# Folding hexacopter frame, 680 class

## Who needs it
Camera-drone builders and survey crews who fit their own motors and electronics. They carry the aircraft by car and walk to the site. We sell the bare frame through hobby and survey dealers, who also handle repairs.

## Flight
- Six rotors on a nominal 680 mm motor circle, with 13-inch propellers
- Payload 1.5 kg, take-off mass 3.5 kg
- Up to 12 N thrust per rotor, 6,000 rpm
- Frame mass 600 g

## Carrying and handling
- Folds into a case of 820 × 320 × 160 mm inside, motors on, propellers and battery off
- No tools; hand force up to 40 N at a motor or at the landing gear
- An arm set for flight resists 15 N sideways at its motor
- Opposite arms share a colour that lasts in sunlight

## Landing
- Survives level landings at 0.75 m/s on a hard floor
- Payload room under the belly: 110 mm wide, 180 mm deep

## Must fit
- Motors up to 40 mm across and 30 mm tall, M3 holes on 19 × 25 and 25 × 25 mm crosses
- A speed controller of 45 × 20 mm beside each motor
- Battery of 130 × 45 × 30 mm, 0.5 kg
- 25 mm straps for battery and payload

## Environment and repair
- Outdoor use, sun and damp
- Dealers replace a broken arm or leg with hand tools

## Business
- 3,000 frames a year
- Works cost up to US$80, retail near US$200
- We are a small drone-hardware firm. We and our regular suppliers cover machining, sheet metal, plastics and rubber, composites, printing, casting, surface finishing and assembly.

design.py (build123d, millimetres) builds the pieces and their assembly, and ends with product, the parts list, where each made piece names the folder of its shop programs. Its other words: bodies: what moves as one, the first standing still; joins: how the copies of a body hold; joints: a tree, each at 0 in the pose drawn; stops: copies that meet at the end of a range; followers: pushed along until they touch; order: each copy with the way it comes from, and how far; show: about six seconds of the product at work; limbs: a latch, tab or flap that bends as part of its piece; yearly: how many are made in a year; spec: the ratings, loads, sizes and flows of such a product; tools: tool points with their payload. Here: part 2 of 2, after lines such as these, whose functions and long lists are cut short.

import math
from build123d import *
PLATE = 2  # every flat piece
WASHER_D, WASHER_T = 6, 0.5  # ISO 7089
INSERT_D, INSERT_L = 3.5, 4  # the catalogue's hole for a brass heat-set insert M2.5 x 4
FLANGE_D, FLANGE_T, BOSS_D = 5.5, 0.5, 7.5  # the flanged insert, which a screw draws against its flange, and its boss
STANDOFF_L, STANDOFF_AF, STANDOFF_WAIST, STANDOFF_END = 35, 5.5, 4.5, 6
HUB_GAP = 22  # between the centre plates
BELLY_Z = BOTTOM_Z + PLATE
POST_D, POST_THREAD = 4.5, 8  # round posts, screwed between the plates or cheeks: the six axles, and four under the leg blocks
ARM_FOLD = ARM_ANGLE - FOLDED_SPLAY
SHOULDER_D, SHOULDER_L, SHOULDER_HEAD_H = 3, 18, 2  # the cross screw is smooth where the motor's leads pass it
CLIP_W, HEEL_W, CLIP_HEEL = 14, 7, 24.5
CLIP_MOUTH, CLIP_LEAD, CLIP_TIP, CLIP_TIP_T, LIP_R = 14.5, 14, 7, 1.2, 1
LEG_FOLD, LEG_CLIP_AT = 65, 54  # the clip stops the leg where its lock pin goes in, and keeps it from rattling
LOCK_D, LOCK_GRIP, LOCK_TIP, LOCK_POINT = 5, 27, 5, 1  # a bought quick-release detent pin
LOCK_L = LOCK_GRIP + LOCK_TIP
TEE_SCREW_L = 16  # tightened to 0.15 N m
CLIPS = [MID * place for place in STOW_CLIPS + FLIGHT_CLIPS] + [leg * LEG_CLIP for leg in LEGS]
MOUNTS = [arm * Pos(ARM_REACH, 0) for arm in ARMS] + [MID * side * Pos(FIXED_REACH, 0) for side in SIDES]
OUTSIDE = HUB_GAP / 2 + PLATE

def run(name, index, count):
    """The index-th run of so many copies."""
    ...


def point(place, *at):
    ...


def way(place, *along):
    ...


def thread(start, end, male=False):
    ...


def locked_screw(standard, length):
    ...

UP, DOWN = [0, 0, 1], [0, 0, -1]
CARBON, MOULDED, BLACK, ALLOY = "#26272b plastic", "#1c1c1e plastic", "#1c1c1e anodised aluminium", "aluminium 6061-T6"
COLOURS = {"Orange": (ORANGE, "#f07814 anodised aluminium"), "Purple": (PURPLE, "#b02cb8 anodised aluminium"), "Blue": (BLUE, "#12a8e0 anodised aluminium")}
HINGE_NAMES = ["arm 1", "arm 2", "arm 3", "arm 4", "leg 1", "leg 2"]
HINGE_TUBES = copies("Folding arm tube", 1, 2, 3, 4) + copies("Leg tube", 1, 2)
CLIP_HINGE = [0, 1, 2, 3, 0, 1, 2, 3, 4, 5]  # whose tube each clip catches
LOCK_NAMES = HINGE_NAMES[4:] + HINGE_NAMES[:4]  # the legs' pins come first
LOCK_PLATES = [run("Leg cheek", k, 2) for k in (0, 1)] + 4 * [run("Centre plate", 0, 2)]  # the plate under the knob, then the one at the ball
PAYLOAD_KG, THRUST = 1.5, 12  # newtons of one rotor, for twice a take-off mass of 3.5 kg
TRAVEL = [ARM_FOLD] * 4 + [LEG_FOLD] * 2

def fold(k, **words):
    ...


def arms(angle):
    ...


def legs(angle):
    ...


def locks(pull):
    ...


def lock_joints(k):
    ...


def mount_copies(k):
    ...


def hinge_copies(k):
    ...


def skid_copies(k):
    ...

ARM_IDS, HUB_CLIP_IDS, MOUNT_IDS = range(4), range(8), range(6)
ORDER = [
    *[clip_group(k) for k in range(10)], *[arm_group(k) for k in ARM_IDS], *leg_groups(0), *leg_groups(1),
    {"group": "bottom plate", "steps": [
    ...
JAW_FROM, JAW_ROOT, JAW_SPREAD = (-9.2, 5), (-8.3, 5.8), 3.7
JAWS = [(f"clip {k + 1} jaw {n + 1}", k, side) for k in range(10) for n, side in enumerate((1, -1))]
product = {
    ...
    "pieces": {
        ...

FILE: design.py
        "Standoff": {"bought": "aluminium standoff M2.5 x 35, female both ends", "material": ALLOY, "finish": COLOURS["Orange"][1], "grams": 1.7,
                     "threads": [thread([0, 0, 0], [0, 0, STANDOFF_END]), thread([0, 0, STANDOFF_L], [0, 0, STANDOFF_L - STANDOFF_END])]},
        **{name: {"bought": "round aluminium standoff M2.5 x 22, 4.5 across, female both ends", "material": ALLOY, "finish": BLACK, "grams": 0.7,
                  "threads": [thread([0, 0, end * HUB_GAP / 2], [0, 0, end * (HUB_GAP / 2 - POST_THREAD)]) for end in (1, -1)]} for name in ("Pivot post", "Hub post")},
        "Friction ring": {"bought": "ORING 9x2"},
        "Clip insert": {"bought": "INSERT M2.5x4"},
        **{name: {"bought": "flanged brass heat-set insert M2.5 x 4, flange 5.5", "material": "brass C360", "finish": "brass",
                  "threads": [thread([0, 0, FLANGE_T], [0, 0, FLANGE_T - INSERT_L])]} for name in ("Cross insert", "Tee insert", "Key insert")},
        **{name: locked_screw("ISO7380", 6) for name in ("Pivot screw", "Clip screw", "Key screw", "Bottom plate screw", "Hub post screw", "Standoff screw")},
        "Cover screw": locked_screw("ISO7380", 8),
        "Cheek screw": locked_screw("ISO4762", 6),
        "Block screw": locked_screw("ISO4762", 10),
        **{name: locked_screw("ISO4762", 18) for name in ("Mount screw", "Hub clamp screw")},
        "Tray screw": locked_screw("ISO10642", 6),
        "Tee screw": {"bought": f"socket cap screw M2.5 x {TEE_SCREW_L} with captive washer and thread lock", "material": "bolt steel 23MnB4", "finish": "blackened steel",
                      "threads": [thread([0, 0, -1], [0, 0, WASHER_T - TEE_SCREW_L], male=True)]},
        "Cross screw": {"bought": "socket shoulder screw 3 x 18, M2.5 x 4, with thread lock", "material": "stainless steel 304", "finish": "stainless steel",
                        "threads": [thread([0, 0, -SHOULDER_L], [0, 0, -SHOULDER_L - INSERT_L], male=True)]},
        **{name: {"bought": f"quick-release detent pin {LOCK_D} x {LOCK_GRIP} with knob, anodised aluminium, sprung stainless ball", "material": material, "finish": finish}
           for name, material, finish in (("Lock pin", ALLOY, BLACK), ("Lock pin ball", "stainless steel 316", "stainless steel"))},
        "Cover nut": {"bought": "ISO10511 M2.5", "finish": "blackened steel"},
    },
    "bodies": {"hub": ["Centre plate-1"],
               **{HINGE_NAMES[k]: hinge_copies(k) + mount_copies(k) for k in ARM_IDS},
               **{HINGE_NAMES[k + 4]: hinge_copies(k + 4) + skid_copies(k) for k in (0, 1)},
               **{f"lock pin {k}": [f"Lock pin-{k}"] for k in range(1, 7)}, **{f"lock ball {k}": [f"Lock pin ball-{k}"] for k in range(1, 7)}},
    "joins": [*[[name, f"Clip-{k + 1}", "press"] for k in range(10) for name in run("Clip insert", k, 4)],
              *[[f"Cross insert-{k + 1}", f"Socket-{k + 1}", "press"] for k in range(6)],
              *[[name, f"Tee-{k + 1}", "press"] for k in (0, 1) for name in run("Tee insert", k, 2) + run("Key insert", k, 2)],
              *[[name, f"Skid tube-{k + 1}", "press"] for k in (0, 1) for name in run("Foot", k, 2)],
              *[[f"Tee-{k}", f"Leg tube-{k}", "clamp"] for k in (1, 2)],
              *[[name, f"Fixed arm tube-{k + 1}", "clamp"] for k in (0, 1) for name in run("Hub clamp saddle", k, 2) + run("Hub clamp tapped saddle", k, 2)]],
    "joints": [
        # An arm is held by its stowage clip here, and by its flight clip and pin at the other end; it swings with its pin pulled
        *[fold(k, holds_by=[f"Clip-{k + 1}", HINGE_TUBES[k]], after={f"{HINGE_NAMES[k]} lock": LOCK_L}) for k in ARM_IDS],
        # The rings hold a leg folded, and wherever it is let go; it swings with its pin pulled, and the pin then locks it down
        *[fold(k + 3, holds_by=[f"Friction ring-{2 * k + 7}", f"Leg cheek-{2 * k - 1}"], after={f"leg {k} lock": LOCK_L}) for k in (1, 2)],
        *[joint for k in range(6) for joint in lock_joints(k)]],
    "stops": [*[{"joint": f"{HINGE_NAMES[k]} fold", "at": 0 if n < 4 else TRAVEL[k], "between": [HINGE_TUBES[k], f"Clip-{n + 1}"]} for n, k in enumerate(CLIP_HINGE)],
              *[{"joint": f"leg {k + 1} fold", "at": 0, "between": [f"Socket-{k + 5}", f"Leg block-{2 * k + 1}"]} for k in (0, 1)],
              *[{"joint": f"{LOCK_NAMES[k]} lock", "at": 0, "between": [f"Lock pin-{k + 1}", LOCK_PLATES[k][0]]} for k in range(6)]],
    "limbs": [{"name": name, "of": f"Clip-{k + 1}", "box": [[-CLIP_W, JAW_FROM[0], min(side * JAW_FROM[1], side * HUB_GAP)], [CLIP_W, CLIP_TIP + 1, max(side * JAW_FROM[1], side * HUB_GAP)]],
               "at": point(CLIPS[k], 0, JAW_ROOT[0], side * JAW_ROOT[1]), "axis": way(CLIPS[k], side, 0, 0), "range": [0, JAW_SPREAD]} for name, k, side in JAWS],
    "followers": [*[{"joint": name, "between": [name, HINGE_TUBES[CLIP_HINGE[k]]], "toward": -1} for name, k, _ in JAWS],
                  *[{"joint": f"leg {k} detent", "between": [f"Lock pin ball-{k}", *run("Leg cheek", k - 1, 2), f"Leg tube-{k}"], "toward": -1} for k in (1, 2)],
                  *[{"joint": f"arm {k} detent", "between": [f"Lock pin ball-{k + 2}", *run("Centre plate", 0, 2)], "toward": -1} for k in (1, 2, 3, 4)]],
    "order": ORDER,
    "show": [{"move": locks(LOCK_L), "seconds": 0.4}, {"move": legs(LEG_FOLD), "seconds": 1.1},
             {"move": arms(ARM_FOLD), "seconds": 1.3}, {"move": locks(0), "seconds": 0.4}, {"move": locks(0), "seconds": 0.6},
             {"move": locks(LOCK_L), "seconds": 0.3}, {"move": arms(0), "seconds": 1},
             {"move": legs(0), "seconds": 0.8}, {"move": locks(0), "seconds": 0.3}],
    # The frame is sold bare: motors, controllers, pack and wiring are the owner's, so it has no drives and no cables
    "tools": [{"on": "Cover plate-1", "at": [0, 0, BELLY_Z + PLATE], "payload_kg": PAYLOAD_KG}],
    "spec": {"grams": 600, "size": [735, 290, None], "use": "outdoor", "rpm": 6000,
             "loads": [{"on": "Cover plate-1", "newtons": round(PAYLOAD_KG * 9.81), "way": UP},
                       *[{"on": f"Motor plate-{k + 1}", "newtons": THRUST, "way": DOWN, "at": point(MOUNTS[k], 0, 0, -OUTSIDE)} for k in (0, 4)]]},
}
